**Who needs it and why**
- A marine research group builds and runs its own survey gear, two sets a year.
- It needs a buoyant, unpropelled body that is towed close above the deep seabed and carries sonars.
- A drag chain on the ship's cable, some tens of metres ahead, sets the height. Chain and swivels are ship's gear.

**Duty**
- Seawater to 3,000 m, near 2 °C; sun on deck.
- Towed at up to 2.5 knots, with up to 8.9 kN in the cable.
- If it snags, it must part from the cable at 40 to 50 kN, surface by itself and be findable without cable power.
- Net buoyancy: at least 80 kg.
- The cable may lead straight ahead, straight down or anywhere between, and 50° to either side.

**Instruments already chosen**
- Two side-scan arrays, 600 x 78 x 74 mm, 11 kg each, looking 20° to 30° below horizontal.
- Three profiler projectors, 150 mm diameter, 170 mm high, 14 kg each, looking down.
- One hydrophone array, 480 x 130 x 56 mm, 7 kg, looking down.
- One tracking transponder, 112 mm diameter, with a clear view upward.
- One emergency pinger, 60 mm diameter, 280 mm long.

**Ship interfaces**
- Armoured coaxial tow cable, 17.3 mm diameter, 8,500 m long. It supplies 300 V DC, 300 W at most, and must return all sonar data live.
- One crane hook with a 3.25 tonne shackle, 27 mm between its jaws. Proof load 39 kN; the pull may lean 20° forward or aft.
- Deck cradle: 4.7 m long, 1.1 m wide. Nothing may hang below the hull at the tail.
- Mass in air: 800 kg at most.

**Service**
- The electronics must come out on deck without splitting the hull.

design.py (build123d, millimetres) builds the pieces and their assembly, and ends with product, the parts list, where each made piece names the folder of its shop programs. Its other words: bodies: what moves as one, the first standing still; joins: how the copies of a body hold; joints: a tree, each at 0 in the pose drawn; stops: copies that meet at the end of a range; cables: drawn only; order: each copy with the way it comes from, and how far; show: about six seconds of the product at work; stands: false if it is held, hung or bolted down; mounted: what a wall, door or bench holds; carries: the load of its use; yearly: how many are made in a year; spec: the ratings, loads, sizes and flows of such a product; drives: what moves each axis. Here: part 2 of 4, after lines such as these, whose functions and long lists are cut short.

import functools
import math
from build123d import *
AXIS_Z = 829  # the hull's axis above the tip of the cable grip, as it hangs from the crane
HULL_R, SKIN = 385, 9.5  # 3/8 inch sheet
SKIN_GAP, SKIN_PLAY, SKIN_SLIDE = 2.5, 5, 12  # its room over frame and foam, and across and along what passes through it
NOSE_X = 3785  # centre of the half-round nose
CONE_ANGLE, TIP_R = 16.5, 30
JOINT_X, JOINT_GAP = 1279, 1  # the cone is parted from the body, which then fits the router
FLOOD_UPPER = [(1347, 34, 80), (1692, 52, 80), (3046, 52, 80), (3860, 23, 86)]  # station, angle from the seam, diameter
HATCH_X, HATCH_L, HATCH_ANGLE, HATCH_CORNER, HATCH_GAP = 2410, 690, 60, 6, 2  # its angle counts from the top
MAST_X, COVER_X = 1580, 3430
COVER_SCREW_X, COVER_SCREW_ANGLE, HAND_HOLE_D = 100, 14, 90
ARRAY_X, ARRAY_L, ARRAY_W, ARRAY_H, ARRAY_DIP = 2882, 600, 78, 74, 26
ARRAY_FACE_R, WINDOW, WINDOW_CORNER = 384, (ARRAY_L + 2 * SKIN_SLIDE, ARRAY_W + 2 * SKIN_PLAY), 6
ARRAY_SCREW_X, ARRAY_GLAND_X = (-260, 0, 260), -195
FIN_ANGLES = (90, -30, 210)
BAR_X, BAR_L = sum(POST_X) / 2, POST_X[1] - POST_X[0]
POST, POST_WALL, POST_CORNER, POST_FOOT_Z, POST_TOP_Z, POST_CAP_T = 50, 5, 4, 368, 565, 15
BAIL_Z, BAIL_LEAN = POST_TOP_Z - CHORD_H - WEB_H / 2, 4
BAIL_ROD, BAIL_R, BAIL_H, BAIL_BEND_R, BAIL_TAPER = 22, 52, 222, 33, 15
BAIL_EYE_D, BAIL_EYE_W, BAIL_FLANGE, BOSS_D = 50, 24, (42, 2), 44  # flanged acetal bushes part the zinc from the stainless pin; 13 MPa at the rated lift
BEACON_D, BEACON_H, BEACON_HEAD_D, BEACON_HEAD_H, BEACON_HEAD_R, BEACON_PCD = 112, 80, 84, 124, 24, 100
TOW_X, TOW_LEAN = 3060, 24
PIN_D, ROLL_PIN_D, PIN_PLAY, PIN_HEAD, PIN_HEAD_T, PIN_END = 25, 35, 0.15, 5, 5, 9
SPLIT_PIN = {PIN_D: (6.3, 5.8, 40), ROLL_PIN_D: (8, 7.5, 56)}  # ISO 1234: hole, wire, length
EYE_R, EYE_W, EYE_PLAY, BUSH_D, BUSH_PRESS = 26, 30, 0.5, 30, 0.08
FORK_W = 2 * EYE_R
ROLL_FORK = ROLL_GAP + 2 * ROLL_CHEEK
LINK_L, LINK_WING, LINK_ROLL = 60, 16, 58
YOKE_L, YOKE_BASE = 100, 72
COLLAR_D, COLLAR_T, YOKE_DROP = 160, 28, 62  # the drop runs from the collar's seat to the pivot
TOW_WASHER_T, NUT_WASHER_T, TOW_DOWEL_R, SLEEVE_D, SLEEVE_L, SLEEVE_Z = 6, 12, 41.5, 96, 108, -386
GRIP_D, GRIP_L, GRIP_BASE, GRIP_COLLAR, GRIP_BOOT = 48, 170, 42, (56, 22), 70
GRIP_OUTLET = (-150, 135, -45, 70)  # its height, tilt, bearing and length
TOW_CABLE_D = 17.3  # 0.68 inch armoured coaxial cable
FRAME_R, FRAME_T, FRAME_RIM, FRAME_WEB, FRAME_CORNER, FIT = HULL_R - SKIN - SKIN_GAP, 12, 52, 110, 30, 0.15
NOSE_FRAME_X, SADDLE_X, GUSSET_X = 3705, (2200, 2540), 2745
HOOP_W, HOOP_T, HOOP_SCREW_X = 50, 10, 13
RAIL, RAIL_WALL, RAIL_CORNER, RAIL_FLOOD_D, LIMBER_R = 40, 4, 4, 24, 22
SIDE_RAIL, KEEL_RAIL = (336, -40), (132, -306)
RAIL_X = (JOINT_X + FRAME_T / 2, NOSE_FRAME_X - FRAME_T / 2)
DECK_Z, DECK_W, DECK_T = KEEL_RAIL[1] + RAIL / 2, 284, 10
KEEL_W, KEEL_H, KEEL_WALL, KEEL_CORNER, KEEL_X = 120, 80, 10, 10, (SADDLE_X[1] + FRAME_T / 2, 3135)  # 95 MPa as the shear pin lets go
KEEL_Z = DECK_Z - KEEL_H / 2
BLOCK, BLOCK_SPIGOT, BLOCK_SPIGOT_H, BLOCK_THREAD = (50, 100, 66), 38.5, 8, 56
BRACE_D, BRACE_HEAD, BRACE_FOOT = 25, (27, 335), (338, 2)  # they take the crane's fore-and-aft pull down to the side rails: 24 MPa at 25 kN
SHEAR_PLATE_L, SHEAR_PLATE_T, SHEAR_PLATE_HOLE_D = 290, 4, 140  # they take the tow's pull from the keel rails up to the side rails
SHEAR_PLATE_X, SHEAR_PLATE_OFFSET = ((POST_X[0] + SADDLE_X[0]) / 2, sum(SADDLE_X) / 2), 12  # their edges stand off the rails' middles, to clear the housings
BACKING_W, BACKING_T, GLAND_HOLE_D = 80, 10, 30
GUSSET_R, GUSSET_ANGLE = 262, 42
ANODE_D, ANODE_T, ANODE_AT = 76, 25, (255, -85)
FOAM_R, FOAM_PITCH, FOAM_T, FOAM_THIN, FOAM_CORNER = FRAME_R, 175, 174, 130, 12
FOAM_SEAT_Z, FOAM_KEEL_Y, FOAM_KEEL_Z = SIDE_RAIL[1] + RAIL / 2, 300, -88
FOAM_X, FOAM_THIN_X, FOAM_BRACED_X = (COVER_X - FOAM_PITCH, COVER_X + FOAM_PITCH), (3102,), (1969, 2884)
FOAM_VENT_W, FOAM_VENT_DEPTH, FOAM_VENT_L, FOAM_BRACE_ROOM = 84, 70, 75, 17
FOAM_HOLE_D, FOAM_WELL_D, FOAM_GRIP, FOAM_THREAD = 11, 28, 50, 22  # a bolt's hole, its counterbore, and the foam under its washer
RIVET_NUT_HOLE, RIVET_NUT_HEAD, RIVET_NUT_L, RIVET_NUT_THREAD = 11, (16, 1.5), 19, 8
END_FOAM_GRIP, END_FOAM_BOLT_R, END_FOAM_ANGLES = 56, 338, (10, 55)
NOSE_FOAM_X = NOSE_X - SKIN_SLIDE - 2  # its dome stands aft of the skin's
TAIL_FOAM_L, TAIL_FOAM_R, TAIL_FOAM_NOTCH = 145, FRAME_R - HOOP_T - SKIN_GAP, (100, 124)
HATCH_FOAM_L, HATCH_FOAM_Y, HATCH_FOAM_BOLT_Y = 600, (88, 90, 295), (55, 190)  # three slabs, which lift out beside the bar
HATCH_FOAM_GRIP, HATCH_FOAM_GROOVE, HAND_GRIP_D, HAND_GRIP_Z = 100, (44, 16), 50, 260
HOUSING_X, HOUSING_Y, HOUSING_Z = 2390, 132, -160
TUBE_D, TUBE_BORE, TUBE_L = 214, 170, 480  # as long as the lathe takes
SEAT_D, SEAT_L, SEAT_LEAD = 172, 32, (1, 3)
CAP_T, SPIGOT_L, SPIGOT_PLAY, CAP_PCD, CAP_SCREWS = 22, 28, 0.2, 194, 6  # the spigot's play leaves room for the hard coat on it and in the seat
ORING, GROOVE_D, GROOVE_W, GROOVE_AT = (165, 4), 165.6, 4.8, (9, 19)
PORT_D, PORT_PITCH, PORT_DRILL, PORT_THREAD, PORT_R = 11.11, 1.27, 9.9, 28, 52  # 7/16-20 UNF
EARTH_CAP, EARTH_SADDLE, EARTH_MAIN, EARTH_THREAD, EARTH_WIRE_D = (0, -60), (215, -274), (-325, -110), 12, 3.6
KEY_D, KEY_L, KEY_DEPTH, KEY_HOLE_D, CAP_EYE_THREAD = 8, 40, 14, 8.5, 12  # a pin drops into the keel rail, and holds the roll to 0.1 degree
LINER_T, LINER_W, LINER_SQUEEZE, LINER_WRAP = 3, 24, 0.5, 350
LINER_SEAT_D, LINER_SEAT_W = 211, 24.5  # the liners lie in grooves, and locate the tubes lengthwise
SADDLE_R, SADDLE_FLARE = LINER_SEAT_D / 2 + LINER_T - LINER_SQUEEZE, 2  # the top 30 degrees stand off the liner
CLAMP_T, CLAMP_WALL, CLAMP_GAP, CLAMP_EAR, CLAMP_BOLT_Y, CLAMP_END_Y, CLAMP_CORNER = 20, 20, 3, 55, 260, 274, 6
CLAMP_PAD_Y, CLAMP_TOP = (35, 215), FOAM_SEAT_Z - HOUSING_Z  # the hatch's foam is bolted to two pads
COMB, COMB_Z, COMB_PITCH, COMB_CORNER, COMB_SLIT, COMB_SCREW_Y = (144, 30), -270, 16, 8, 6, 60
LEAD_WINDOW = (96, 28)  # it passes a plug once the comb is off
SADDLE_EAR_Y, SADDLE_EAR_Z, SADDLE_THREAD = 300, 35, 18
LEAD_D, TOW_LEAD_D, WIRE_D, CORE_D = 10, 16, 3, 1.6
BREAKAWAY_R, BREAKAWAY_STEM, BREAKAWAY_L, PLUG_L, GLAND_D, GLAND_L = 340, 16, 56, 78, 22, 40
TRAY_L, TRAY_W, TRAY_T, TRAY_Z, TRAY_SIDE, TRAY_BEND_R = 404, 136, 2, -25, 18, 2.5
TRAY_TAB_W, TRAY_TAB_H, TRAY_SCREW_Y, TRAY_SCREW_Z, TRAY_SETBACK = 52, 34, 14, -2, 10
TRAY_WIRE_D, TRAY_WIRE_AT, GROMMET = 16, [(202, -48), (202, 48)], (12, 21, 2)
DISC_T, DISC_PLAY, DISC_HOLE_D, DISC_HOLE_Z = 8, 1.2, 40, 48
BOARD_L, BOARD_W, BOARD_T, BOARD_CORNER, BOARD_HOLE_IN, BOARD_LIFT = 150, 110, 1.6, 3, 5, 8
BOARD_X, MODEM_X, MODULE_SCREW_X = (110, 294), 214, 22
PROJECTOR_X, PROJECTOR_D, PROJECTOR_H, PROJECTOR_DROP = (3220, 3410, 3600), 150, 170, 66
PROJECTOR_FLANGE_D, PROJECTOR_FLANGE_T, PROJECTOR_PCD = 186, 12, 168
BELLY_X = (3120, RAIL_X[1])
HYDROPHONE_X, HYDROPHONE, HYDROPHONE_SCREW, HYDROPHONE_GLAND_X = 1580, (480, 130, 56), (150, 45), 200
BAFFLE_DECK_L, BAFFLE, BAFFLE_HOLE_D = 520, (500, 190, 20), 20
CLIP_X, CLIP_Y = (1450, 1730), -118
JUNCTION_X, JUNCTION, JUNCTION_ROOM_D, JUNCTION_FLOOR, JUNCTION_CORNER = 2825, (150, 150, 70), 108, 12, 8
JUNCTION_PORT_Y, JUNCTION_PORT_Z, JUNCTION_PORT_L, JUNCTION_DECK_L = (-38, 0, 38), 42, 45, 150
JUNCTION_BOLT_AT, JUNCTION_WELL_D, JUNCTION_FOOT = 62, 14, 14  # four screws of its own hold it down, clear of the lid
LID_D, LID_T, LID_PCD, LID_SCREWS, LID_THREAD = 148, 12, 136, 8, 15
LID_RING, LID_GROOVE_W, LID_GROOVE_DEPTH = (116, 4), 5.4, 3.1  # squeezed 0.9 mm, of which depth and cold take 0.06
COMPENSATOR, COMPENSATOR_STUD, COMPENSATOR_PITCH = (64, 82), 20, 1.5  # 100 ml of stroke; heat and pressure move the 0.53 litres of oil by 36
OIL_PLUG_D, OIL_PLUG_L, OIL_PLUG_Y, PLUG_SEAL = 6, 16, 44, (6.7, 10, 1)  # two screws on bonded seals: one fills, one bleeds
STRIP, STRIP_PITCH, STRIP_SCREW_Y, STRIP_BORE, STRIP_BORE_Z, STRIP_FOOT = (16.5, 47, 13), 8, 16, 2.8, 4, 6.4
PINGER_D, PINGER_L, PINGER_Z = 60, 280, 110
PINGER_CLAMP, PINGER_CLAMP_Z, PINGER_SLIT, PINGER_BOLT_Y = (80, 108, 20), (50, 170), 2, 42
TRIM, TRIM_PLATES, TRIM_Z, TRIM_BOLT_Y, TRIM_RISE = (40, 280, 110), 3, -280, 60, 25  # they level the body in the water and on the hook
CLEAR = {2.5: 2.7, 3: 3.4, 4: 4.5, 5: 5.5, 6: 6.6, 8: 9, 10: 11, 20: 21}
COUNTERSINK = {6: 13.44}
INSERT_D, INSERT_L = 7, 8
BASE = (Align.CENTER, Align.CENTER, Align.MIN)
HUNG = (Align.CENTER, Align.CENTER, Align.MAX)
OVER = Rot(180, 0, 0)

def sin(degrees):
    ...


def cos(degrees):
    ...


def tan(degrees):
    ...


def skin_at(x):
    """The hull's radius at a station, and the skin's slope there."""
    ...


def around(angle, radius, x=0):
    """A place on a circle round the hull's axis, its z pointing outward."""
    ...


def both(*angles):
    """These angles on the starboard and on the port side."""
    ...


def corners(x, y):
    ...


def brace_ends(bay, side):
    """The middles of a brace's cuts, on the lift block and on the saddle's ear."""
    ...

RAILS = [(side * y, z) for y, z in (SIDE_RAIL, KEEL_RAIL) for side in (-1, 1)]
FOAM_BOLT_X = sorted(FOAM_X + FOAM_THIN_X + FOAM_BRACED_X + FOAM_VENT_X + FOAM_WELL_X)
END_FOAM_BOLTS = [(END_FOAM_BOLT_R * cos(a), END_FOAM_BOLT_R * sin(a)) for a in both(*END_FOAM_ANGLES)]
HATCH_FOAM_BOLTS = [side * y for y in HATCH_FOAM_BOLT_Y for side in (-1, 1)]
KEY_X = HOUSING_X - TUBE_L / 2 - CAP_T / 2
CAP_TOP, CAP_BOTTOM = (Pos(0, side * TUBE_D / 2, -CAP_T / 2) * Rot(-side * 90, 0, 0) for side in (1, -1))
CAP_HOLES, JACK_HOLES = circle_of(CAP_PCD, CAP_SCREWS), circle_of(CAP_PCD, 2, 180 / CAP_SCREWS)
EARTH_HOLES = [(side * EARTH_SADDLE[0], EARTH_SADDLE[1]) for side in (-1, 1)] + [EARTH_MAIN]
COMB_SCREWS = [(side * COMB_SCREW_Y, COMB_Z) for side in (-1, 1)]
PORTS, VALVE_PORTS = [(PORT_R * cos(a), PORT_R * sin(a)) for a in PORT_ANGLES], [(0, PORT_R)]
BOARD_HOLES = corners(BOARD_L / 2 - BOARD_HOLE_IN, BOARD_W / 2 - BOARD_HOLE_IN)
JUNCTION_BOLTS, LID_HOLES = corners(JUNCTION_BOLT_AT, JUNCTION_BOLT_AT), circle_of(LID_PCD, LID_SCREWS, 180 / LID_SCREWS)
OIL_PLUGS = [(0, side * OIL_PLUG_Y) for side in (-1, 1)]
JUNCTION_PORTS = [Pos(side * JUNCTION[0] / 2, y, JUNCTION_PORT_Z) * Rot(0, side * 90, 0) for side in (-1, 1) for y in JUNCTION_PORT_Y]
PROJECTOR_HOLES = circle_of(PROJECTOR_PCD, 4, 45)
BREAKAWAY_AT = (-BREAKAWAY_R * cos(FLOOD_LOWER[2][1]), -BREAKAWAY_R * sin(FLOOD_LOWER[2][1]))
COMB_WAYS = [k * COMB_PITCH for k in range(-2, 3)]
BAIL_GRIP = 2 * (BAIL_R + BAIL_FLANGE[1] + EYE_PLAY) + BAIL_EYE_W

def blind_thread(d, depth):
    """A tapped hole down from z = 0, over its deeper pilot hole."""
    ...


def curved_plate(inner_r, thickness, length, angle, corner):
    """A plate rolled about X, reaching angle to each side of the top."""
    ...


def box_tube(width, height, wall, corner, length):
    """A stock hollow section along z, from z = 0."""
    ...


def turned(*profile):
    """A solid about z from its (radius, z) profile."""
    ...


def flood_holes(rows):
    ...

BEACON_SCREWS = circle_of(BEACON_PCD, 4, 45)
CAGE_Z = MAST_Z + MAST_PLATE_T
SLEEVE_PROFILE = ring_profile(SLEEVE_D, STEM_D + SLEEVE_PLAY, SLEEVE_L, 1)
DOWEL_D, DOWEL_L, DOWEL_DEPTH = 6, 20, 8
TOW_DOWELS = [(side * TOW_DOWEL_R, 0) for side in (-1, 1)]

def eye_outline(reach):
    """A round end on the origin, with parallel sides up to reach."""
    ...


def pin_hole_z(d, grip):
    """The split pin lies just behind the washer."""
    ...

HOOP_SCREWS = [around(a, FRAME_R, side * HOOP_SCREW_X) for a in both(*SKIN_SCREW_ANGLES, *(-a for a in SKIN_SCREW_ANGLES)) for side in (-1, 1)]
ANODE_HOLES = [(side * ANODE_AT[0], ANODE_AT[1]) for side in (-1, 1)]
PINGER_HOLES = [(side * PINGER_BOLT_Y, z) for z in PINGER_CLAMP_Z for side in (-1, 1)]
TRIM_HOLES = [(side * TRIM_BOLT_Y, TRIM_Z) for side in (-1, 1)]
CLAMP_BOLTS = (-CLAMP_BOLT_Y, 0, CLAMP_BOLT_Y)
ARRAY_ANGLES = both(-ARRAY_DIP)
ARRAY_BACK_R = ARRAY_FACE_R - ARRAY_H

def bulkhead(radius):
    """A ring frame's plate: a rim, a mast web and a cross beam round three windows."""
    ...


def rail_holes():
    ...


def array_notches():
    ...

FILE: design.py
def end_frame(radius, tapped):
    """The rails butt on it, and flood through it."""
    with BuildPart() as frame:
        with BuildSketch(Plane.YZ):
            add(bulkhead(radius))
            with Locations(*RAILS):
                Circle(RAIL_FLOOD_D / 2, mode=Mode.SUBTRACT)
            with Locations((0, -radius)):
                Circle(LIMBER_R, mode=Mode.SUBTRACT)
            for d, holes in tapped:
                with Locations(*holes):
                    Circle(d / 2, mode=Mode.SUBTRACT)
        extrude(amount=FRAME_T / 2, both=True)
    return frame.part


TAIL_FRAME_TAPPED = [(10, TRIM_HOLES), (8, ANODE_HOLES + PINGER_HOLES + END_FOAM_BOLTS)]
NOSE_FRAME_TAPPED = [(8, ANODE_HOLES + END_FOAM_BOLTS)]


def make_tail_frame():
    return end_frame(FRAME_R - HOOP_T - FIT, TAIL_FRAME_TAPPED)


def make_nose_frame():
    return end_frame(FRAME_R, NOSE_FRAME_TAPPED)


def make_lift_frame():
    with BuildPart() as frame:
        with BuildSketch(Plane.YZ):
            add(bulkhead(FRAME_R))
            add(rail_holes(), mode=Mode.SUBTRACT)
            add(array_notches(), mode=Mode.SUBTRACT)
            with Locations((0, KEEL_Z - KEEL_H / 2)):
                Rectangle(KEEL_W + 2 * FIT, 2 * (KEEL_H + FIT), mode=Mode.SUBTRACT)
            with Locations((0, POST_FOOT_Z)):
                Rectangle(BLOCK[1] + 2 * FIT, 2 * BLOCK[2], mode=Mode.SUBTRACT)
        extrude(amount=FRAME_T / 2, both=True)
    return frame.part


def make_saddle():
    with BuildPart() as saddle:
        with BuildSketch(Plane.YZ):
            Circle(FRAME_R)
            split(bisect_by=Plane.XZ.offset(-SADDLE_EAR_Z))
            Rectangle(2 * SADDLE_EAR_Y, -2 * HOUSING_Z, mode=Mode.SUBTRACT)
            with Locations(*[(side * HOUSING_Y, HOUSING_Z) for side in (-1, 1)]):
                Circle(SADDLE_R, mode=Mode.SUBTRACT)
                with Locations((0, SADDLE_FLARE / sin(30))):
                    Circle(SADDLE_R + SADDLE_FLARE, mode=Mode.SUBTRACT)
            add(rail_holes(), mode=Mode.SUBTRACT)
            with Locations((0, COMB_Z)):
                RectangleRounded(*LEAD_WINDOW, COMB_CORNER, mode=Mode.SUBTRACT)
            with Locations((0, -FRAME_R)):
                Circle(LIMBER_R, mode=Mode.SUBTRACT)
            with Locations(BREAKAWAY_AT):
                Circle(BREAKAWAY_STEM / 2 + FIT, mode=Mode.SUBTRACT)
            with Locations(*EARTH_HOLES, *COMB_SCREWS):
                Circle(6 / 2, mode=Mode.SUBTRACT)
        extrude(amount=FRAME_T / 2, both=True)
        with Locations(*[(0, y, HOUSING_Z) for y in CLAMP_BOLTS]):
            add(blind_thread(6, SADDLE_THREAD), mode=Mode.SUBTRACT)
    return saddle.part


def make_array_gusset():
    with BuildPart() as gusset:
        with BuildSketch(Plane.YZ):
            Circle(FRAME_R)
            Circle(GUSSET_R, mode=Mode.SUBTRACT)
            Polygon((0, 0), (2 * FRAME_R, -2 * FRAME_R * tan(GUSSET_ANGLE)), (2 * FRAME_R, 0), align=None, mode=Mode.INTERSECT)
            add(rail_holes(), mode=Mode.SUBTRACT)
            add(array_notches(), mode=Mode.SUBTRACT)
        extrude(amount=FRAME_T / 2, both=True)
    return gusset.part


def make_hoop():
    """The band on which cone and body meet."""
    with BuildPart() as hoop:
        with BuildSketch(Plane.YZ):
            Circle(FRAME_R)
            Circle(FRAME_R - HOOP_T, mode=Mode.SUBTRACT)
        extrude(amount=HOOP_W / 2, both=True)
        with Locations(*HOOP_SCREWS):
            Hole(6 / 2, 2 * HOOP_T)
    return hoop.part


RAIL_L = RAIL_X[1] - RAIL_X[0]
KEY_HOLES, RIVET_HOLES = ([Pos(0, RAIL / 2, x - RAIL_X[0]) * Rot(-90, 0, 0) for x in stations] for stations in ([KEY_X], FOAM_BOLT_X))


def drilled_rail(holes, d):
    with BuildPart() as rail:
        add(box_tube(RAIL, RAIL, RAIL_WALL, RAIL_CORNER, RAIL_L))
        with Locations(*holes):
            Hole(d / 2, 2 * RAIL_WALL)
    return rail.part


def make_rail():
    """A keel rail, with the hole for a housing's key."""
    return drilled_rail(KEY_HOLES, KEY_HOLE_D)


def make_side_rail():
    return drilled_rail(RIVET_HOLES, RIVET_NUT_HOLE)


def brace_cut(bay):
    """A brace's length, and the mitre of its two parallel cuts."""
    head, foot = brace_ends(bay, 1)
    return (foot - head).length, math.degrees(math.acos(abs(foot.X - head.X) / (foot - head).length))


def brace(bay):
    length, mitre = brace_cut(bay)
    with BuildPart() as bar:
        Cylinder(BRACE_D / 2, 2 * length)
        for z, keep in ((-length / 2, Keep.TOP), (length / 2, Keep.BOTTOM)):
            split(bisect_by=Plane((0, 0, z), z_dir=(-sin(mitre), 0, cos(mitre))), keep=keep)
    return bar.part


def make_aft_brace():
    return brace(0)


def make_fore_brace():
    return brace(1)


SHEAR_PLATE_FOOT = (KEEL_RAIL[0] + RAIL / 2, KEEL_RAIL[1] - SHEAR_PLATE_OFFSET)
SHEAR_PLATE_HEAD = (SIDE_RAIL[0] + SHEAR_PLATE_OFFSET, SIDE_RAIL[1] - RAIL / 2)


def make_shear_plate():
    """It slants from a keel rail's flank to a side rail's underside, and is welded to both from outside; its inner face is on z = 0."""
    with BuildPart() as plate:
        with BuildSketch():
            Rectangle(SHEAR_PLATE_L, round(math.dist(SHEAR_PLATE_FOOT, SHEAR_PLATE_HEAD)))
            Circle(SHEAR_PLATE_HOLE_D / 2, mode=Mode.SUBTRACT)
        extrude(amount=SHEAR_PLATE_T)
    return plate.part


def make_keel():
    with BuildPart() as keel:
        with Locations(Plane.YZ.offset(KEEL_X[0] - TOW_X).location):
            add(box_tube(KEEL_W, KEEL_H, KEEL_WALL, KEEL_CORNER, KEEL_X[1] - KEEL_X[0]))
        Hole(SLEEVE_D / 2 + FIT)
    return keel.part


def make_tow_sleeve():
    with BuildPart() as sleeve:
        add(turned(*SLEEVE_PROFILE))
        with Locations(*TOW_DOWELS):
            Hole(CLEAR[6] / 2, DOWEL_DEPTH + 2)
    return sleeve.part


def make_lift_block():
    """The post stands on z = 0, over the spigot."""
    with BuildPart() as block:
        Box(*BLOCK, align=HUNG)
        with BuildSketch():
            RectangleRounded(BLOCK_SPIGOT, BLOCK_SPIGOT, POST_CORNER)
        extrude(amount=BLOCK_SPIGOT_H)
        chamfer(block.faces().sort_by(Axis.Z)[-1].edges(), 1)
        with Locations((0, 0, BLOCK_SPIGOT_H)):
            add(blind_thread(20, BLOCK_THREAD), mode=Mode.SUBTRACT)
    return block.part


def make_array_backing():
    with BuildPart() as backing:
        with BuildSketch():
            Rectangle(ARRAY_L, BACKING_W)
            with Locations(*[(x, 0) for x in ARRAY_SCREW_X]):
                Circle(CLEAR[8] / 2, mode=Mode.SUBTRACT)
            with Locations((ARRAY_GLAND_X, 0)):
                Circle(GLAND_HOLE_D / 2, mode=Mode.SUBTRACT)
        extrude(amount=BACKING_T)
    return backing.part


BELLY_MID, BELLY_L = sum(BELLY_X) / 2, BELLY_X[1] - BELLY_X[0]
BELLY_TAPPED = [(x - BELLY_MID + u, v) for x in PROJECTOR_X for u, v in PROJECTOR_HOLES]
CLIP_SCREW = 14.5  # from the lead to the clip's screw
CLIP_TAPPED = [(x - HYDROPHONE_X, CLIP_Y - CLIP_SCREW) for x in CLIP_X]


def make_belly_plate():
    with BuildPart() as plate:
        with BuildSketch():
            RectangleRounded(BELLY_L, DECK_W, DECK_T)
            with Locations(*[(x - BELLY_MID, 0) for x in PROJECTOR_X]):
                Circle(PROJECTOR_D / 2 + 0.5, mode=Mode.SUBTRACT)
        extrude(amount=DECK_T)
        with Locations(*BELLY_TAPPED):
            Hole(6 / 2)
    return plate.part


def make_hydrophone_deck():
    with BuildPart() as deck:
        with BuildSketch():
            RectangleRounded(BAFFLE_DECK_L, DECK_W, DECK_T)
            with Locations((HYDROPHONE_GLAND_X, 0)):
                Circle(GLAND_HOLE_D / 2, mode=Mode.SUBTRACT)
        extrude(amount=DECK_T)
        with Locations(*corners(*HYDROPHONE_SCREW)):
            Hole(CLEAR[6] / 2)
        with Locations(*CLIP_TAPPED):
            Hole(6 / 2)
    return deck.part


def make_junction_deck():
    with BuildPart() as deck:
        with BuildSketch():
            RectangleRounded(JUNCTION_DECK_L, DECK_W, DECK_T)
        extrude(amount=DECK_T)
        with Locations(*JUNCTION_BOLTS):
            Hole(6 / 2)
    return deck.part


def make_baffle():
    with BuildPart() as baffle:
        with BuildSketch():
            RectangleRounded(*BAFFLE[:2], DECK_T)
            with Locations(*corners(*HYDROPHONE_SCREW)):
                Circle(BAFFLE_HOLE_D / 2, mode=Mode.SUBTRACT)
            with Locations((HYDROPHONE_GLAND_X, 0)):
                Circle(GLAND_HOLE_D / 2, mode=Mode.SUBTRACT)
        extrude(amount=BAFFLE[2])
    return baffle.part


# ---------------------------------------------------------------- buoyancy

@functools.cache
def bolt_way(grip):
    """The hole and counterbore of a bolt, up from the face that it clamps."""
    with BuildPart() as way:
        Cylinder(FOAM_HOLE_D / 2, grip, align=BASE)
        with Locations((0, 0, grip)):
            Cylinder(FOAM_WELL_D / 2, FOAM_R, align=BASE)
    return way.part


@functools.cache
def foam_block(thickness):
    """It stands on the side rails, and on the heads of their rivet nuts."""
    with BuildPart() as block:
        with BuildSketch(Plane.YZ) as section:
            Circle(FOAM_R)
            split(bisect_by=Plane.ZX.offset(FOAM_SEAT_Z))
            with Locations((0, FOAM_KEEL_Z)):
                Rectangle(2 * FOAM_KEEL_Y, -FOAM_KEEL_Z, align=(Align.CENTER, Align.MIN))
            fillet([v for v in section.vertices() if v.Y < FOAM_SEAT_Z + 1], FOAM_CORNER)
        extrude(amount=thickness / 2, both=True)
        with Locations(*[(0, side * SIDE_RAIL[0], FOAM_SEAT_Z) for side in (-1, 1)]):
            add(bolt_way(FOAM_GRIP), mode=Mode.SUBTRACT)
            Hole(RIVET_NUT_HEAD[0] / 2 + 2, RIVET_NUT_HEAD[1])
    return block.part


def make_foam_block():
    return foam_block(FOAM_T)


def make_thin_foam_block():
    return foam_block(FOAM_THIN)


def braced_block(thickness, bay):
    """Slotted from below, so that it drops over a pair of braces."""
    with BuildPart() as block:
        add(foam_block(thickness))
        for side in (-1, 1):
            head, foot = brace_ends(bay, side)
            along = (foot - head).normalized()
            with Locations(Plane(head - Vector(FOAM_BRACED_X[bay], 0, 0), x_dir=along, z_dir=Vector(0, 0, 1) - along * along.Z).offset(FOAM_BRACE_ROOM).location):
                Box(4 * FOAM_R, 2 * FOAM_BRACE_ROOM, 2 * FOAM_R, align=HUNG, mode=Mode.SUBTRACT)
    return block.part


def make_aft_braced_foam_block():
    return braced_block(FOAM_THIN, 0)


def make_fore_braced_foam_block():
    return braced_block(FOAM_T, 1)


def hatch_slab(start, end):
    """A lengthwise slab between two offsets. It is bolted to the housing clamps, and has a hole to lift it by."""
    with BuildPart() as slab:
        with BuildSketch(Plane.YZ):
            Circle(FOAM_R)
            with Locations((start, FOAM_SEAT_Z)):
                Rectangle(end - start, 2 * FOAM_R, align=Align.MIN, mode=Mode.INTERSECT)
        extrude(amount=HATCH_FOAM_L / 2, both=True)
        with Locations(*[(x - HATCH_X, y, FOAM_SEAT_Z) for x in SADDLE_X for y in HATCH_FOAM_BOLTS if start < y < end]):
            add(bolt_way(HATCH_FOAM_GRIP), mode=Mode.SUBTRACT)
        with Locations(Pos(0, 0, HAND_GRIP_Z) * Rot(90, 0, 0)):
            Hole(HAND_GRIP_D / 2, FOAM_R)
    return slab.part


def make_hatch_foam_block():
    """The middle slab; its groove clears the nuts of the eye bolts."""
    with BuildPart() as slab:
        add(hatch_slab(-HATCH_FOAM_Y[0], HATCH_FOAM_Y[0]))
        with Locations((0, 0, FOAM_R)):
            Box(HATCH_FOAM_L, HATCH_FOAM_GROOVE[0], 2 * HATCH_FOAM_GROOVE[1], mode=Mode.SUBTRACT)
    return slab.part


def make_port_foam_block():
    """Its outer corners are cut back for the braces."""
    with BuildPart() as slab:
        add(hatch_slab(*HATCH_FOAM_Y[1:]))
        for bay in (0, 1):
            head, foot = brace_ends(bay, 1)
            inward = (foot - head).cross(Vector(0, 0, foot.X - head.X))
            split(bisect_by=Plane(head - Vector(HATCH_X, 0, 0), z_dir=inward).offset(FOAM_BRACE_ROOM))
    return slab.part


def make_starboard_foam_block():
    with BuildPart() as slab:
        add(make_port_foam_block())
        mirror(about=Plane.XZ, mode=Mode.REPLACE)
    return slab.part


FOAM_VENT_ANGLES = both(FLOOD_UPPER[0][1], FLOOD_UPPER[1][1])


def make_vent_foam_block():
    """Notched behind the flood holes."""
    with BuildPart() as block:
        add(make_foam_block())
        with BuildSketch(Plane.YZ.offset(-FOAM_T / 2)):
            with Locations(*[Rot(0, 0, a) * Pos(FOAM_R, 0) for a in FOAM_VENT_ANGLES]):
                SlotOverall(2 * FOAM_VENT_DEPTH, FOAM_VENT_W)
        extrude(amount=FOAM_VENT_L, mode=Mode.SUBTRACT)
    return block.part


def make_well_foam_block():
    """Bored for a mast's lead."""
    with BuildPart() as block:
        add(make_foam_block())
        Hole(HAND_HOLE_D / 2)
    return block.part


def make_nose_foam_block():
    """A dome about the origin, hollowed behind the flood holes and bolted to the nose frame."""
    back = NOSE_FOAM_X - NOSE_FRAME_X - FRAME_T / 2
    with BuildPart() as block:
        with BuildSketch():
            Circle(FOAM_R)
            Rectangle(FOAM_R, FOAM_R, align=Align.MIN, mode=Mode.INTERSECT)
            Rectangle(back, FOAM_R, align=(Align.MAX, Align.MIN))
        revolve(axis=Axis.X, revolution_arc=180)
        for place, d in flood_holes(FLOOD_UPPER[-1:]):
            with Locations(Pos(-NOSE_X, 0, 0) * place):
                Hole(d / 2 + SKIN_SLIDE, FOAM_VENT_DEPTH)
        with Locations(*[Pos(-back, y, z) * Rot(0, 90, 0) for y, z in END_FOAM_BOLTS]):
            add(bolt_way(END_FOAM_GRIP), mode=Mode.SUBTRACT)
    return block.part


def make_tail_foam_block():
    """Its face, x = 0, is bolted to the tail frame. It is notched round the pinger."""
    end_r = skin_at(JOINT_X - FRAME_T / 2 - TAIL_FOAM_L)[0] - (SKIN + SKIN_GAP) / cos(CONE_ANGLE)
    shoulder = (TAIL_FOAM_R - end_r) / tan(CONE_ANGLE) - TAIL_FOAM_L
    with BuildPart() as block:
        with BuildSketch():
            Polygon((0, 0), (0, TAIL_FOAM_R), (shoulder, TAIL_FOAM_R), (-TAIL_FOAM_L, end_r), (-TAIL_FOAM_L, 0), align=None)
        revolve(axis=Axis.X, revolution_arc=180)
        with BuildSketch():
            RectangleRounded(2 * TAIL_FOAM_NOTCH[0], TAIL_FOAM_NOTCH[1], FOAM_CORNER)
        extrude(amount=FOAM_R, mode=Mode.SUBTRACT)
        with Locations(*[Pos(0, y, z) * Rot(0, -90, 0) for y, z in END_FOAM_BOLTS]):
            add(bolt_way(END_FOAM_GRIP), mode=Mode.SUBTRACT)
    return block.part


# ---------------------------------------------------------------- pressure housings

TUBE_THREAD, CHASSIS_THREAD = 16, 10
SEAT_PROFILE = [(SEAT_D / 2 + SEAT_LEAD[0], 0), (SEAT_D / 2, SEAT_LEAD[1]), (SEAT_D / 2, SEAT_L), (TUBE_BORE / 2, SEAT_L + 1)]
SPIGOT_R = (SEAT_D - SPIGOT_PLAY) / 2
CAP_GROOVES = [(z - GROOVE_W / 2, z + GROOVE_W / 2) for z in GROOVE_AT]
CAP_PROFILE = [(0, -CAP_T), (TUBE_D / 2 - 1.5, -CAP_T), (TUBE_D / 2, 1.5 - CAP_T), (TUBE_D / 2, 0), (SPIGOT_R, 0),
               *[p for a, b in CAP_GROOVES for p in ((SPIGOT_R, a), (GROOVE_D / 2, a), (GROOVE_D / 2, b), (SPIGOT_R, b))],
               (SPIGOT_R, SPIGOT_L - 1), (SPIGOT_R - 1, SPIGOT_L), (0, SPIGOT_L)]
TRAY_SCREWS = [(side * TRAY_SCREW_Y, TRAY_SCREW_Z) for side in (-1, 1)]
STANDOFFS = [(x + u, v) for x in BOARD_X for u, v in BOARD_HOLES]
MODULE_SCREWS = [(x + side * MODULE_SCREW_X, 0) for x in (*BOARD_X, MODEM_X) for side in (-1, 1)]
STANDOFF_D = 4.2


LINER_SEATS = [(z - LINER_SEAT_W / 2, z + LINER_SEAT_W / 2) for z in (x - HOUSING_X + TUBE_L / 2 for x in SADDLE_X)]


def make_pressure_tube():
    grooves = [p for a, b in LINER_SEATS for p in ((TUBE_D / 2, a), (LINER_SEAT_D / 2, a), (LINER_SEAT_D / 2, b), (TUBE_D / 2, b))]
    with BuildPart() as tube:
        add(turned((TUBE_D / 2, 0), *grooves, (TUBE_D / 2, TUBE_L), *[(r, TUBE_L - z) for r, z in SEAT_PROFILE], *SEAT_PROFILE[::-1]))
        with Locations(OVER, Pos(0, 0, TUBE_L)):
            with Locations(*CAP_HOLES):
                add(blind_thread(6, TUBE_THREAD), mode=Mode.SUBTRACT)
    return tube.part


def end_cap(ports):
    """Its spigot carries two O-rings; screws in the two tapped holes jack it out, and its rim takes a lifting eye."""
    with BuildPart() as cap:
        add(turned(*CAP_PROFILE))
        with Locations(*CAP_HOLES):
            Hole(CLEAR[6] / 2)
        with Locations(*JACK_HOLES):
            Hole(6 / 2)
        with Locations(*[(y, z, -CAP_T) for y, z in ports]):
            Hole(PORT_D / 2, PORT_THREAD)
            Hole(PORT_DRILL / 2)
        with Locations(CAP_TOP):
            add(blind_thread(6, CAP_EYE_THREAD), mode=Mode.SUBTRACT)
    return cap.part


def make_blind_cap():
    """Its one port takes the relief valve."""
    return end_cap(VALVE_PORTS)


def make_connector_cap():
    with BuildPart() as cap:
        add(end_cap(PORTS))
        with Locations(CAP_BOTTOM):
            Hole(KEY_D / 2, KEY_DEPTH)
        with Locations(*[(y, z, SPIGOT_L) for y, z in TRAY_SCREWS]):
            add(blind_thread(4, CHASSIS_THREAD), mode=Mode.SUBTRACT)
        with Locations(Pos(*EARTH_CAP, -CAP_T) * OVER):
            add(blind_thread(6, EARTH_THREAD), mode=Mode.SUBTRACT)
    return cap.part


def make_housing_liner():
    return curved_plate(LINER_SEAT_D / 2, LINER_T, LINER_W, LINER_WRAP / 2, 0)


def clamp_outline():
    with BuildSketch() as outline:
        with Locations(*[(side * HOUSING_Y, 0) for side in (-1, 1)]):
            Circle(SADDLE_R + CLAMP_WALL)
        Rectangle(2 * CLAMP_END_Y, 2 * (CLAMP_GAP + CLAMP_EAR))
        split(bisect_by=Plane.ZX.offset(CLAMP_GAP))
        fillet([v for v in outline.vertices() if abs(v.Y - CLAMP_GAP - CLAMP_EAR) < 1e-3], CLAMP_CORNER)
        with Locations(*[(side * sum(CLAMP_PAD_Y) / 2, CLAMP_GAP) for side in (-1, 1)]):
            Rectangle(CLAMP_PAD_Y[1] - CLAMP_PAD_Y[0], CLAMP_TOP - CLAMP_GAP, align=(Align.CENTER, Align.MIN))
        with Locations(*[(side * HOUSING_Y, 0) for side in (-1, 1)]):
            Circle(SADDLE_R, mode=Mode.SUBTRACT)
    return outline.sketch


def make_housing_clamp():
    with BuildPart() as clamp:
        with BuildSketch(Plane.YZ):
            add(clamp_outline())
        extrude(amount=CLAMP_T / 2, both=True)
        with Locations(*[(0, y, 0) for y in CLAMP_BOLTS]):
            Hole(CLEAR[6] / 2)
        with Locations(*[(0, y, CLAMP_TOP) for y in HATCH_FOAM_BOLTS]):
            add(blind_thread(8, FOAM_THREAD), mode=Mode.SUBTRACT)
    return clamp.part


def make_cable_comb():
    """It is pushed down over the laid leads, and screwed to the saddle."""
    with BuildPart() as comb:
        with BuildSketch(Plane.YZ):
            RectangleRounded(*COMB, COMB_CORNER)
            with Locations(*[(y, 0) for y in COMB_WAYS]):
                Circle(LEAD_D / 2, mode=Mode.SUBTRACT)
                Rectangle(COMB_SLIT, COMB[1], align=(Align.CENTER, Align.MAX), mode=Mode.SUBTRACT)
            with Locations((-COMB_SCREW_Y, 0), (COMB_SCREW_Y, 0)):
                Circle(CLEAR[6] / 2, mode=Mode.SUBTRACT)
        extrude(amount=FRAME_T / 2, both=True)
    return comb.part


def make_card_tray():
    """It starts at the cap, x = 0, with its top face on z = 0."""
    with BuildPart() as tray:
        with BuildSketch(Plane.YZ.offset(TRAY_SETBACK)) as channel:
            Rectangle(TRAY_W, TRAY_SIDE, align=(Align.CENTER, Align.MAX))
            fillet(channel.vertices().group_by(Axis.Y)[-1], TRAY_BEND_R + TRAY_T)
            with Locations((0, -TRAY_T - TRAY_SIDE)):
                RectangleRounded(TRAY_W - 2 * TRAY_T, 2 * TRAY_SIDE, TRAY_BEND_R, mode=Mode.SUBTRACT)
        extrude(amount=TRAY_L - 2 * TRAY_SETBACK)
        with BuildSketch(Plane.XZ.shift_origin((TRAY_L / 2, 0, -TRAY_T))) as tabs:
            Rectangle(TRAY_L, TRAY_TAB_H, align=(Align.CENTER, Align.MIN))
            fillet(tabs.vertices().group_by(Axis.Y)[0], TRAY_BEND_R + TRAY_T)
            with Locations((0, TRAY_T + TRAY_TAB_H)):
                RectangleRounded(TRAY_L - 2 * TRAY_T, 2 * TRAY_TAB_H, TRAY_BEND_R, mode=Mode.SUBTRACT)
        extrude(amount=TRAY_TAB_W / 2, both=True)
        for d, holes in ((STANDOFF_D, STANDOFFS), (CLEAR[4], MODULE_SCREWS), (TRAY_WIRE_D, TRAY_WIRE_AT)):
            with Locations(*holes):
                Hole(d / 2, 2 * TRAY_T)
        with Locations(*[Pos(0, y, z - TRAY_Z) * Rot(0, 90, 0) for y, z in TRAY_SCREWS]):
            Hole(CLEAR[4] / 2)
    return tray.part

def make_tray_disc():
    """It centres the tray's free end in the bore."""
    with BuildPart() as disc:
        with BuildSketch():
            Circle((TUBE_BORE - DISC_PLAY) / 2)
            with Locations((0, DISC_HOLE_Z), (0, -DISC_HOLE_Z - DISC_T)):
                Circle(DISC_HOLE_D / 2, mode=Mode.SUBTRACT)
        extrude(amount=DISC_T)
        with Locations(*TRAY_SCREWS):
            Hole(4 / 2)
    return disc.part


# The middle of each board's keyed headers
LINE_HEADERS = {"line": (-62, 20), "converter": (62, -20), "carrier": (62, 20)}
TELEMETRY_HEADERS = {"supply": (-64, -30), "modem": (-64, 6), "attitude": (-64, 30), "link": (-25, 46), "transponder": (20, 46), "pinger": (-25, -46), "depth": (20, -46)}
RECEIVER_HEADERS = {"link": (-64, -16), "hydrophone": (-64, 28), "starboard": (-20, -46), "port": (-20, 46), "transmitter": (64, -18), "ping": (64, 25)}
TRANSMITTER_HEADERS = {"supply": (-64, -18), "side-scan": (20, 46), "profiler": (20, -46)}


def bare_board():
    with BuildPart() as board:
        with BuildSketch():
            RectangleRounded(BOARD_L, BOARD_W, BOARD_CORNER)
            with Locations(*BOARD_HOLES):
                Circle(3.2 / 2, mode=Mode.SUBTRACT)
        extrude(amount=BOARD_T)
    return board.part


def make_line_board():
    return bare_board()


def make_telemetry_board():
    return bare_board()


def make_receiver_board():
    return bare_board()


def make_transmitter_board():
    return bare_board()


# ---------------------------------------------------------------- junction box and pinger clamp

STRIP_SCREWS, STRIP_THREAD = [(0, side * STRIP_SCREW_Y) for side in (-1, 1)], 7
LID_GROOVE = (sum(LID_RING) - LID_GROOVE_W, sum(LID_RING) + LID_GROOVE_W)


def make_junction_box():
    with BuildPart() as box:
        with BuildSketch():
            RectangleRounded(*JUNCTION[:2], JUNCTION_CORNER)
        extrude(amount=JUNCTION[2])
        with BuildSketch(Plane.XY.offset(JUNCTION[2])):
            Circle(LID_GROOVE[1] / 2)
            Circle(LID_GROOVE[0] / 2, mode=Mode.SUBTRACT)
        extrude(amount=-LID_GROOVE_DEPTH, mode=Mode.SUBTRACT)
        with Locations((0, 0, JUNCTION[2])):
            Hole(JUNCTION_ROOM_D / 2, JUNCTION[2] - JUNCTION_FLOOR)
            with Locations(*JUNCTION_BOLTS):
                CounterBoreHole(CLEAR[6] / 2, JUNCTION_WELL_D / 2, JUNCTION[2] - JUNCTION_FOOT)
            with Locations(*LID_HOLES):
                add(blind_thread(5, LID_THREAD), mode=Mode.SUBTRACT)
        with Locations(*JUNCTION_PORTS):
            Hole(PORT_D / 2, PORT_THREAD)
            Hole(PORT_DRILL / 2, JUNCTION_PORT_L)
        with Locations(*[(x, y, JUNCTION_FLOOR) for x, y in STRIP_SCREWS]):
            add(blind_thread(2.5, STRIP_THREAD), mode=Mode.SUBTRACT)
    return box.part


def make_junction_lid():
    with BuildPart() as lid:
        Cylinder(LID_D / 2, LID_T, align=BASE)
        Hole(COMPENSATOR_STUD / 2)
        with Locations(*LID_HOLES):
            Hole(CLEAR[5] / 2)
        with Locations(*OIL_PLUGS):
            Hole(OIL_PLUG_D / 2)
    return lid.part


def pinger_clamp_outline():
    with BuildSketch() as outline:
        RectangleRounded(*PINGER_CLAMP[:2], PINGER_SLIT)
        Circle(PINGER_D / 2, mode=Mode.SUBTRACT)
        Rectangle(PINGER_SLIT, PINGER_CLAMP[1], align=(Align.CENTER, Align.MIN), mode=Mode.SUBTRACT)
    return outline.sketch


def make_pinger_clamp():
    """A slit collar: one screw fixes it, the other draws it shut."""
    with BuildPart() as clamp:
        with BuildSketch():
            add(pinger_clamp_outline())
        extrude(amount=PINGER_CLAMP[2] / 2, both=True)
        with Locations(*[Pos(0, side * PINGER_BOLT_Y, 0) * Rot(0, 90, 0) for side in (-1, 1)]):
            Hole(CLEAR[8] / 2)
    return clamp.part


# ---------------------------------------------------------------- bought parts

CAP_HEAD = {2.5: (4.5, 2), 3: (5.5, 2.5), 4: (7, 3), 5: (8.5, 4), 6: (10, 5), 8: (13, 6), 10: (16, 8)}  # ISO 4762: diameter, key
BUTTON_HEAD = {4: (7.6, 2.2, 2.5), 5: (9.5, 2.75, 3), 6: (10.5, 3.3, 4), 8: (14, 4.4, 5)}  # ISO 7380: diameter, height, key
NUT = {6: (10, 5.2, 7), 8: (13, 6.8, 9.2), 16: (22, 6, 6), 42: (65, 34, 34)}  # across flats, hexagon, whole height
SEAM_SCREW_L, SEAM_SCREW_FLANGE, SEAM_NUT_FLANGE = 30, (13.6, 1.2), (14.2, 1.1)  # ISO 7380-2 and DIN 6926, M6
EYE_BOLT, EYE_SHANK, EYE_LONG_SHANK = (6, 17, 28, 16), 8, 20  # thread, collar, ring outside and inside


def shank(d, length):
    return [(d / 2, 0.6 - length), (d / 2 - 0.6, -length), (0, -length)]


def socket_screw(profile, key, top, depth):
    with BuildPart() as screw:
        add(turned(*profile))
        with BuildSketch(Plane.XY.offset(top)):
            RegularPolygon(key / 2, 6, major_radius=False)
        extrude(amount=-depth, mode=Mode.SUBTRACT)
    return screw.part


def make_cap_screw(d, length):
    head, key = CAP_HEAD[d]
    return socket_screw([(0, d), (0.45 * head, d), (head / 2, 0.9 * d), (head / 2, 0), (d / 2, 0), *shank(d, length)], key, d, 0.55 * d)


def make_button_screw(d, length):
    head, high, key = BUTTON_HEAD[d]
    return socket_screw([(0, high), (0.62 * key, high), (0.45 * head, 0.4 * high), (head / 2, 0.15 * high), (head / 2, 0), (d / 2, 0), *shank(d, length)], key, high, 0.6 * high)


def make_countersunk_screw(d, length):
    head = COUNTERSINK[d]
    return socket_screw([(0, 0), (head / 2, 0), (d / 2, (d - head) / 2), *shank(d, length)], d - 2, 0, 0.44 * d)


def make_seam_screw():
    with BuildPart() as screw:
        add(make_button_screw(6, SEAM_SCREW_L))
        Cylinder(SEAM_SCREW_FLANGE[0] / 2, SEAM_SCREW_FLANGE[1], align=BASE)
    return screw.part


def make_lift_bolt():
    with BuildPart() as bolt:
        with BuildSketch():
            RegularPolygon(30 / 2, 6, major_radius=False)
        extrude(amount=12.5)
        add(turned((0, 0), (20 / 2, 0), *shank(20, 240)))
    return bolt.part


def make_nut(d):
    flats, hexagon, high = NUT[d]
    with BuildPart() as nut:
        with BuildSketch():
            RegularPolygon(flats / 2, 6, major_radius=False)
        extrude(amount=hexagon)
        Cylinder(0.46 * flats, high, align=BASE)
        Hole(d / 2)
    return nut.part


def make_seam_nut():
    with BuildPart() as nut:
        add(make_washer(6, *SEAM_NUT_FLANGE))
        with Locations((0, 0, SEAM_NUT_FLANGE[1])):
            add(make_nut(6))
    return nut.part


def make_rivet_nut():
    """Its head seats on z = 0; the thin neck above its thread folds behind the wall."""
    body, (head, high), neck = RIVET_NUT_HOLE / 2 - 0.05, RIVET_NUT_HEAD, RIVET_NUT_THREAD - RIVET_NUT_L
    return turned((4.5, high), (head / 2, high), (head / 2, 0), (body, 0), (body, 0.4 - RIVET_NUT_L), (body - 0.4, -RIVET_NUT_L), (4, -RIVET_NUT_L), (4, neck), (4.5, neck))


def make_washer(bore, outside, thickness):
    with BuildPart() as washer:
        Cylinder(outside / 2, thickness, align=BASE)
        Hole(bore / 2)
    return washer.part


def make_grommet():
    """Its groove takes the tray, from z = 0."""
    bore, outside, lip = GROMMET
    a, b, c = bore / 2, TRAY_WIRE_D / 2, outside / 2
    return turned((a, -lip), (c, -lip), (c, 0), (b, 0), (b, TRAY_T), (c, TRAY_T), (c, TRAY_T + lip), (a, TRAY_T + lip))


def make_dowel(d, length):
    r, edge = d / 2, d / 10
    return turned((0, 0), (r - edge, 0), (r, edge), (r, length - edge), (r - edge, length), (0, length))


def make_insert():
    return turned((6 / 2, 0), (INSERT_D / 2, 0), (INSERT_D / 2, -INSERT_L), (6 / 2, -INSERT_L))


def make_o_ring(bore, cord):
    with BuildPart() as ring:
        Torus((bore + cord) / 2, cord / 2)
    return ring.part


def make_eye_bolt(length):
    d, collar, outer, inner = EYE_BOLT
    with BuildPart() as bolt:
        add(turned((0, 0.7 * d), (0.25 * d, 0.7 * d), (collar / 2, 0.35 * d), (collar / 2, 0), (d / 2, 0), *shank(d, length)))
        with Locations(Pos(0, 0, outer / 2 + 0.1 * d) * Rot(90, 0, 0)):
            Torus((outer + inner) / 4, (outer - inner) / 4)
    return bolt.part


def make_split_pin(d):
    """Its eye seats in the mouth of the hole, on z = 0; the half-round legs are bent back round a pin of this diameter."""
    hole, wire, length = SPLIT_PIN[d]
    eye, spread, wrap_r = 0.73 * wire, 100, (d + wire) / 2 + 1
    with BuildPart() as pin:
        with BuildLine(Plane.XZ) as line:
            Line((0, 1), (0, -d))
            bend = JernArc((0, -d), (0, -1), wire / 2 + 0.6, spread)
            JernArc(bend @ 1, bend % 1, wrap_r, math.degrees((length - d - bend.length) / wrap_r))
        with BuildSketch(Plane.XY.offset(1)) as half:
            Circle(wire / 2)
            split(bisect_by=Plane.YZ)
        sweep(half.sketch, path=line.line)
        mirror(about=Plane.YZ)
        with Locations(Pos(0, 0, math.sqrt((eye + wire / 4) ** 2 - (hole / 2) ** 2)) * Rot(90, 0, 0)):
            Torus(eye, wire / 4)
    return pin.part


OUTLET = Rot(0, 0, GRIP_OUTLET[2]) * Pos(GRIP_D / 6, 0, GRIP_OUTLET[0]) * Rot(0, GRIP_OUTLET[1], 0)


def make_cable_grip():
    """A potted armour termination, hanging from its clevis pin on the origin."""
    with BuildPart() as grip:
        with BuildSketch(Plane.YZ * Rot(0, 0, 180)):
            add(eye_outline(GRIP_BASE))
        extrude(amount=FORK_W / 2, both=True)
        with Locations((0, 0, -EYE_R - EYE_PLAY)):
            Box(EYE_W + 2 * EYE_PLAY, 2 * FORK_W, 2 * FORK_W, align=BASE, mode=Mode.SUBTRACT)
        add(turned((0, -GRIP_BASE), (GRIP_D / 2 - 1, -GRIP_BASE), (GRIP_D / 2 - 1, GRIP_COLLAR[1] - GRIP_L), (GRIP_COLLAR[0] / 2, GRIP_COLLAR[1] - GRIP_L),
                   (GRIP_COLLAR[0] / 2, -GRIP_L), (GRIP_D / 3, -GRIP_L), (TOW_CABLE_D / 2 + 2, -GRIP_L - GRIP_BOOT), (0, -GRIP_L - GRIP_BOOT)))
        with Locations(OUTLET):
            Cylinder(GLAND_D / 2, GRIP_OUTLET[3], align=BASE)
        with Locations(Rot(0, 90, 0)):
            Hole(PIN_D / 2, FORK_W)
    return grip.part


def make_side_scan_array():
    """Its back lies on z = 0."""
    with BuildPart() as array:
        with BuildSketch():
            RectangleRounded(ARRAY_L, ARRAY_W, WINDOW_CORNER)
        extrude(amount=ARRAY_H)
        chamfer(array.faces().sort_by(Axis.Z)[-1].edges(), 1.5)
        with Locations(*[(x, 0) for x in ARRAY_SCREW_X]):
            Hole(8 / 2, UNIT_THREAD)
        with Locations((ARRAY_GLAND_X, 0)):
            Cylinder(GLAND_D / 2, GLAND_L, align=HUNG)
    return array.part


UNIT_THREAD = 18
PROJECTOR_LEAD_Z = PROJECTOR_H - PROJECTOR_DROP + 15


def make_projector():
    """Its flange seats on z = 0, its face looks down."""
    top = PROJECTOR_H - PROJECTOR_DROP
    with BuildPart() as projector:
        add(turned((0, -PROJECTOR_DROP), (PROJECTOR_D / 2 - 4, -PROJECTOR_DROP), (PROJECTOR_D / 2, 4 - PROJECTOR_DROP), (PROJECTOR_D / 2, 0), (PROJECTOR_FLANGE_D / 2, 0),
                   (PROJECTOR_FLANGE_D / 2, PROJECTOR_FLANGE_T), (PROJECTOR_D / 2, PROJECTOR_FLANGE_T), (PROJECTOR_D / 2, top - 20), (PROJECTOR_D / 2 - 20, top),
                   (0.7 * GLAND_D, top), (0.7 * GLAND_D, PROJECTOR_LEAD_Z + 0.7 * GLAND_D), (0, PROJECTOR_LEAD_Z + 0.7 * GLAND_D)))
        with Locations(Pos(0, 0, PROJECTOR_LEAD_Z) * Rot(0, -90, 0)):
            Cylinder(GLAND_D / 2, GLAND_L, align=BASE)
        with Locations(*PROJECTOR_HOLES):
            Hole(CLEAR[6] / 2, 2 * PROJECTOR_FLANGE_T)
    return projector.part


def make_hydrophone():
    with BuildPart() as array:
        with BuildSketch():
            RectangleRounded(*HYDROPHONE[:2], 2 * DECK_T)
        extrude(amount=-HYDROPHONE[2])
        chamfer(array.faces().sort_by(Axis.Z)[0].edges(), DECK_T)
        with Locations(*corners(*HYDROPHONE_SCREW)):
            Hole(6 / 2, UNIT_THREAD)
        with Locations((HYDROPHONE_GLAND_X, 0)):
            Cylinder(GLAND_D / 2, GLAND_L, align=BASE)
    return array.part


def make_transponder():
    """Its shoulder lies on z = 0, the transducer above it."""
    with BuildPart() as beacon:
        Cylinder(BEACON_HEAD_D / 2, BEACON_HEAD_H, align=BASE)
        fillet(beacon.edges().sort_by(Axis.Z)[-1], BEACON_HEAD_R)
        Cylinder(BEACON_D / 2, BEACON_H, align=HUNG)
        fillet(beacon.edges().sort_by(Axis.Z)[0], 6)
        with Locations(*BEACON_SCREWS):
            Hole(5 / 2, UNIT_THREAD)
        with Locations((0, 0, -BEACON_H)):
            Hole(PORT_D / 2, PORT_THREAD)
    return beacon.part


def make_pinger():
    with BuildPart() as pinger:
        Cylinder(PINGER_D / 2, PINGER_L)
        fillet(pinger.edges().sort_by(Axis.Z)[-1], PINGER_D / 3)
        with Locations((0, 0, -PINGER_L / 2)):
            Cylinder(GLAND_D / 2, GLAND_L, align=HUNG)
    return pinger.part


SOCKET_STUD, SENSOR_STUD, SOCKET_HEX, SOCKET_D, SOCKET_L, PLUG_ON = 25.4, 12.7, 7, 18, 28, 12


def ported(stud, profile):
    """A body on a hexagon and a hollow 7/16-20 UNF stud."""
    with BuildPart() as body:
        with BuildSketch():
            RegularPolygon(19 / 2, 6, major_radius=False)
        extrude(amount=SOCKET_HEX)
        add(turned((0, 0), (PORT_D / 2, 0), *shank(PORT_D, stud)))
        add(turned((0, SOCKET_HEX), *profile))
        Cylinder(WIRE_D, stud, align=HUNG, mode=Mode.SUBTRACT)
    return body.part


def make_bulkhead_socket():
    return ported(SOCKET_STUD, [(SOCKET_D / 2, SOCKET_HEX), (SOCKET_D / 2, SOCKET_L - 1), (SOCKET_D / 2 - 1, SOCKET_L), (0, SOCKET_L)])


def make_depth_sensor():
    return ported(SENSOR_STUD, [(9, SOCKET_HEX), (9, 68), (7, 70), (2, 70), (2, 60), (0, 60)])


def make_relief_valve():
    """Pulled open, it vents the housing or takes the hose of a vacuum test."""
    return ported(SENSOR_STUD, [(8, SOCKET_HEX), (8, 17), (7, 18), (3, 18), (3, 12), (0, 12)])


def make_compensator():
    """A sprung rolling diaphragm keeps the oil above the sea's pressure; its rod shows the reserve."""
    r, high = COMPENSATOR[0] / 2, COMPENSATOR[1]
    return turned((4, 0), (4, -LID_T), *shank(COMPENSATOR_STUD, LID_T)[1::-1], (COMPENSATOR_STUD / 2, 0), (r, 0), (r, 0.3 * high), (r - 4, 0.3 * high),
                  (r - 4, high - 14), (r - 8, high - 10), (4, high - 10), (4, high), (0, high), (0, 0))


def make_junction_oil():
    """It fills the room from the floor, z = 0, round the strip, the sockets' studs and the plugs' tips."""
    with BuildPart() as oil:
        Cylinder(JUNCTION_ROOM_D / 2, JUNCTION[2] - JUNCTION_FLOOR, align=BASE)
        Box(*STRIP, align=BASE, mode=Mode.SUBTRACT)
        with Locations(*[Pos(0, 0, -JUNCTION_FLOOR) * place for place in JUNCTION_PORTS]):
            Hole(PORT_D / 2, PORT_THREAD)
        with Locations(*[(x, y, JUNCTION[2] - JUNCTION_FLOOR + LID_T + PLUG_SEAL[2]) for x, y in OIL_PLUGS]):
            Hole(OIL_PLUG_D / 2, OIL_PLUG_L + 1)
    return oil.part


def make_cable_plug():
    """Its locking sleeve screws onto the socket."""
    return turned((SOCKET_D / 2, PLUG_ON), (12.5, PLUG_ON), (12.5, 40), (10.5, 42), (10.5, 58), (LEAD_D / 2 + 1.5, PLUG_L), (0, PLUG_L), (0, SOCKET_L), (SOCKET_D / 2, SOCKET_L))


BREAKAWAY_STUD, BREAKAWAY_CUP = 24, (22, 8, 26)  # the cup's bore, floor and mouth


def make_breakaway_socket():
    bore, floor, mouth = BREAKAWAY_CUP
    return turned((0, floor), (bore / 2, floor), (bore / 2, mouth - 1), (bore / 2 + 1, mouth), (16, mouth), (16, 0), (BREAKAWAY_STEM / 2, 0), *shank(BREAKAWAY_STEM, BREAKAWAY_STUD))


def make_breakaway_plug():
    bore, floor, mouth = BREAKAWAY_CUP
    return turned((0, floor), (bore / 2, floor), (bore / 2, mouth), (15, mouth), (15, 44), (TOW_LEAD_D / 2 + 2, BREAKAWAY_L), (0, BREAKAWAY_L))


MODULE_THREAD = 9


def make_module(size):
    """A potted unit that hangs under the tray."""
    with BuildPart() as module:
        with BuildSketch():
            RectangleRounded(*size[:2], 3)
        extrude(amount=-size[2])
        with Locations((-MODULE_SCREW_X, 0), (MODULE_SCREW_X, 0)):
            Hole(4 / 2, MODULE_THREAD)
    return module.part


STRIP_POLES = [(k - 2.5) * STRIP_PITCH for k in range(6)]


def make_terminal_strip():
    with BuildPart() as strip:
        Box(*STRIP, align=BASE)
        with Locations(*[Pos(0, y, STRIP_BORE_Z) * Rot(0, 90, 0) for y in STRIP_POLES]):
            Hole(STRIP_BORE / 2)
        with Locations(*STRIP_SCREWS):
            Hole(CLEAR[2.5] / 2)
            with Locations((0, 0, STRIP[2])):
                Hole(CLEAR[2.5], STRIP[2] - STRIP_FOOT)
    return strip.part


CLIP_W, CLIP_BAND, CLIP_LEG = 15, 2.5, 2


def make_cable_clip():
    """A lined P-clip: the lead runs along x above the origin."""
    with BuildPart() as clip:
        with BuildSketch(Plane.YZ):
            with Locations((0, LEAD_D / 2 + CLIP_BAND)):
                Circle(LEAD_D / 2 + CLIP_BAND)
            Rectangle(CLIP_SCREW + CLIP_W / 2, CLIP_LEG, align=(Align.MAX, Align.MIN))
            with Locations((0, LEAD_D / 2 + CLIP_BAND)):
                Circle(LEAD_D / 2, mode=Mode.SUBTRACT)
        extrude(amount=CLIP_W / 2, both=True)
        with Locations((0, -CLIP_SCREW)):
            Hole(CLEAR[6] / 2)
    return clip.part


LUG_HOLE, LUG_W, LUG_T, LUG_END, LUG_TUBE, LUG_BORE, LUG_BARREL = 6.4, 10, 1.7, 18, 5.5, 3.8, 8


def make_earth_lug():
    """A ring terminal; its wire leaves along x."""
    with BuildPart() as lug:
        with BuildSketch():
            Circle(LUG_W / 2)
            Rectangle(LUG_END - LUG_BARREL + 1, LUG_TUBE - 1, align=(Align.MIN, Align.CENTER))
            Circle(LUG_HOLE / 2, mode=Mode.SUBTRACT)
        extrude(amount=LUG_T)
        with Locations(Pos(LUG_END, 0, LUG_TUBE / 2) * Rot(0, 90, 0)):
            Cylinder(LUG_TUBE / 2, LUG_BARREL, align=HUNG)
            Hole(LUG_BORE / 2, LUG_BARREL - 1)
    return lug.part


def make_anode():
    return turned((CLEAR[8] / 2, 0), (ANODE_D / 2, 0), (ANODE_D / 2 - 3, ANODE_T - 4), (ANODE_D / 2 - 8, ANODE_T), (CLEAR[8] / 2, ANODE_T))


def make_trim_weight():
    with BuildPart() as weight:
        with BuildSketch():
            with Locations((0, TRIM_RISE)):
                RectangleRounded(*TRIM[1:], 12)
        extrude(amount=TRIM[0])
        with Locations((-TRIM_BOLT_Y, 0), (TRIM_BOLT_Y, 0)):
            Hole(CLEAR[10] / 2)
    return weight.part


# ---------------------------------------------------------------- where everything goes

def lift(places, z):
    return [place * Pos(0, 0, z) for place in places]


def under(places, z):
    """Turned over, z below these places."""
    return [place * Pos(0, 0, -z) * OVER for place in places]


def on(frames, points, z=0):
    return [frame * Pos(u, v, z) for frame in frames for u, v in points]


def inside_skin(places, washer):
    """A flat washer bears on the hollow inside of the skin with its rim."""
    def dish(station, radius):
        slope = skin_at(station)[1]
        return radius ** 2 / (2 * (skin_at(station - radius)[0] / cos(slope) - SKIN)) + (0.06 if slope else 0)

    return [under([place], SKIN + dish(place.position.X, washer[1] / 2))[0] for place in places]


def behind_washer(pin, d, grip):
    """The seat of a pin's split pin."""
    return pin * Pos(0, -d / 2, pin_hole_z(d, grip)) * Rot(90, 0, 0)


HULL = Pos(0, 0, AXIS_Z)
HERE = Location()
FORWARD, AFT, TO_PORT = Plane.YZ.location, Plane.YZ.location * Rot(0, 180, 0), Rot(-90, 0, 0)
FINS = [Rot(90 - a, 0, 0) for a in FIN_ANGLES]
HATCH, BAR, MAST = Pos(HATCH_X, 0, 0), Pos(BAR_X, 0, 0), Pos(MAST_X, 0, 0)
COVERS = [MAST, Pos(COVER_X, 0, 0)]
BAIL_PIVOT = Pos(BAR_X, 0, BAIL_Z)
BAIL = BAIL_PIVOT * Rot(0, BAIL_LEAN, 0)
CAGE = MAST * Pos(0, 0, CAGE_Z)
STEM = Pos(TOW_X, 0, SLEEVE_Z - TOW_WASHER_T)
LINK = STEM * Pos(0, 0, -YOKE_DROP)
YOKE = LINK * Pos(0, 0, -LINK_L) * Rot(0, TOW_LEAN, 0)
GRIP = YOKE * Pos(0, 0, -YOKE_L)
ROLL_PIN = LINK * Rot(0, 90, 0) * Pos(0, 0, -ROLL_FORK / 2)
PINS = [(place * Pos(0, 0, -grip / 2), grip) for place, grip in ((YOKE * TO_PORT, FORK_W), (GRIP * Rot(0, 90, 0), FORK_W), (BAIL_PIVOT * TO_PORT, BAIL_GRIP))]
BAIL_EYES = [BAIL * Pos(0, side * (BAIL_R + BAIL_EYE_W / 2), 0) * Rot(side * 90, 0, 0) for side in (-1, 1)]
ARRAYS = [around(a, ARRAY_BACK_R, ARRAY_X) for a in ARRAY_ANGLES]
HOUSINGS = [Pos(HOUSING_X - TUBE_L / 2, side * HOUSING_Y, HOUSING_Z) * FORWARD for side in (-1, 1)]  # telemetry, sonar
BLIND_CAPS = [housing * Pos(0, 0, TUBE_L) * Rot(0, 180, 0) for housing in HOUSINGS]
TRAYS = [Pos(HOUSING_X - TUBE_L / 2 + SPIGOT_L, side * HOUSING_Y, HOUSING_Z + TRAY_Z) for side in (-1, 1)]
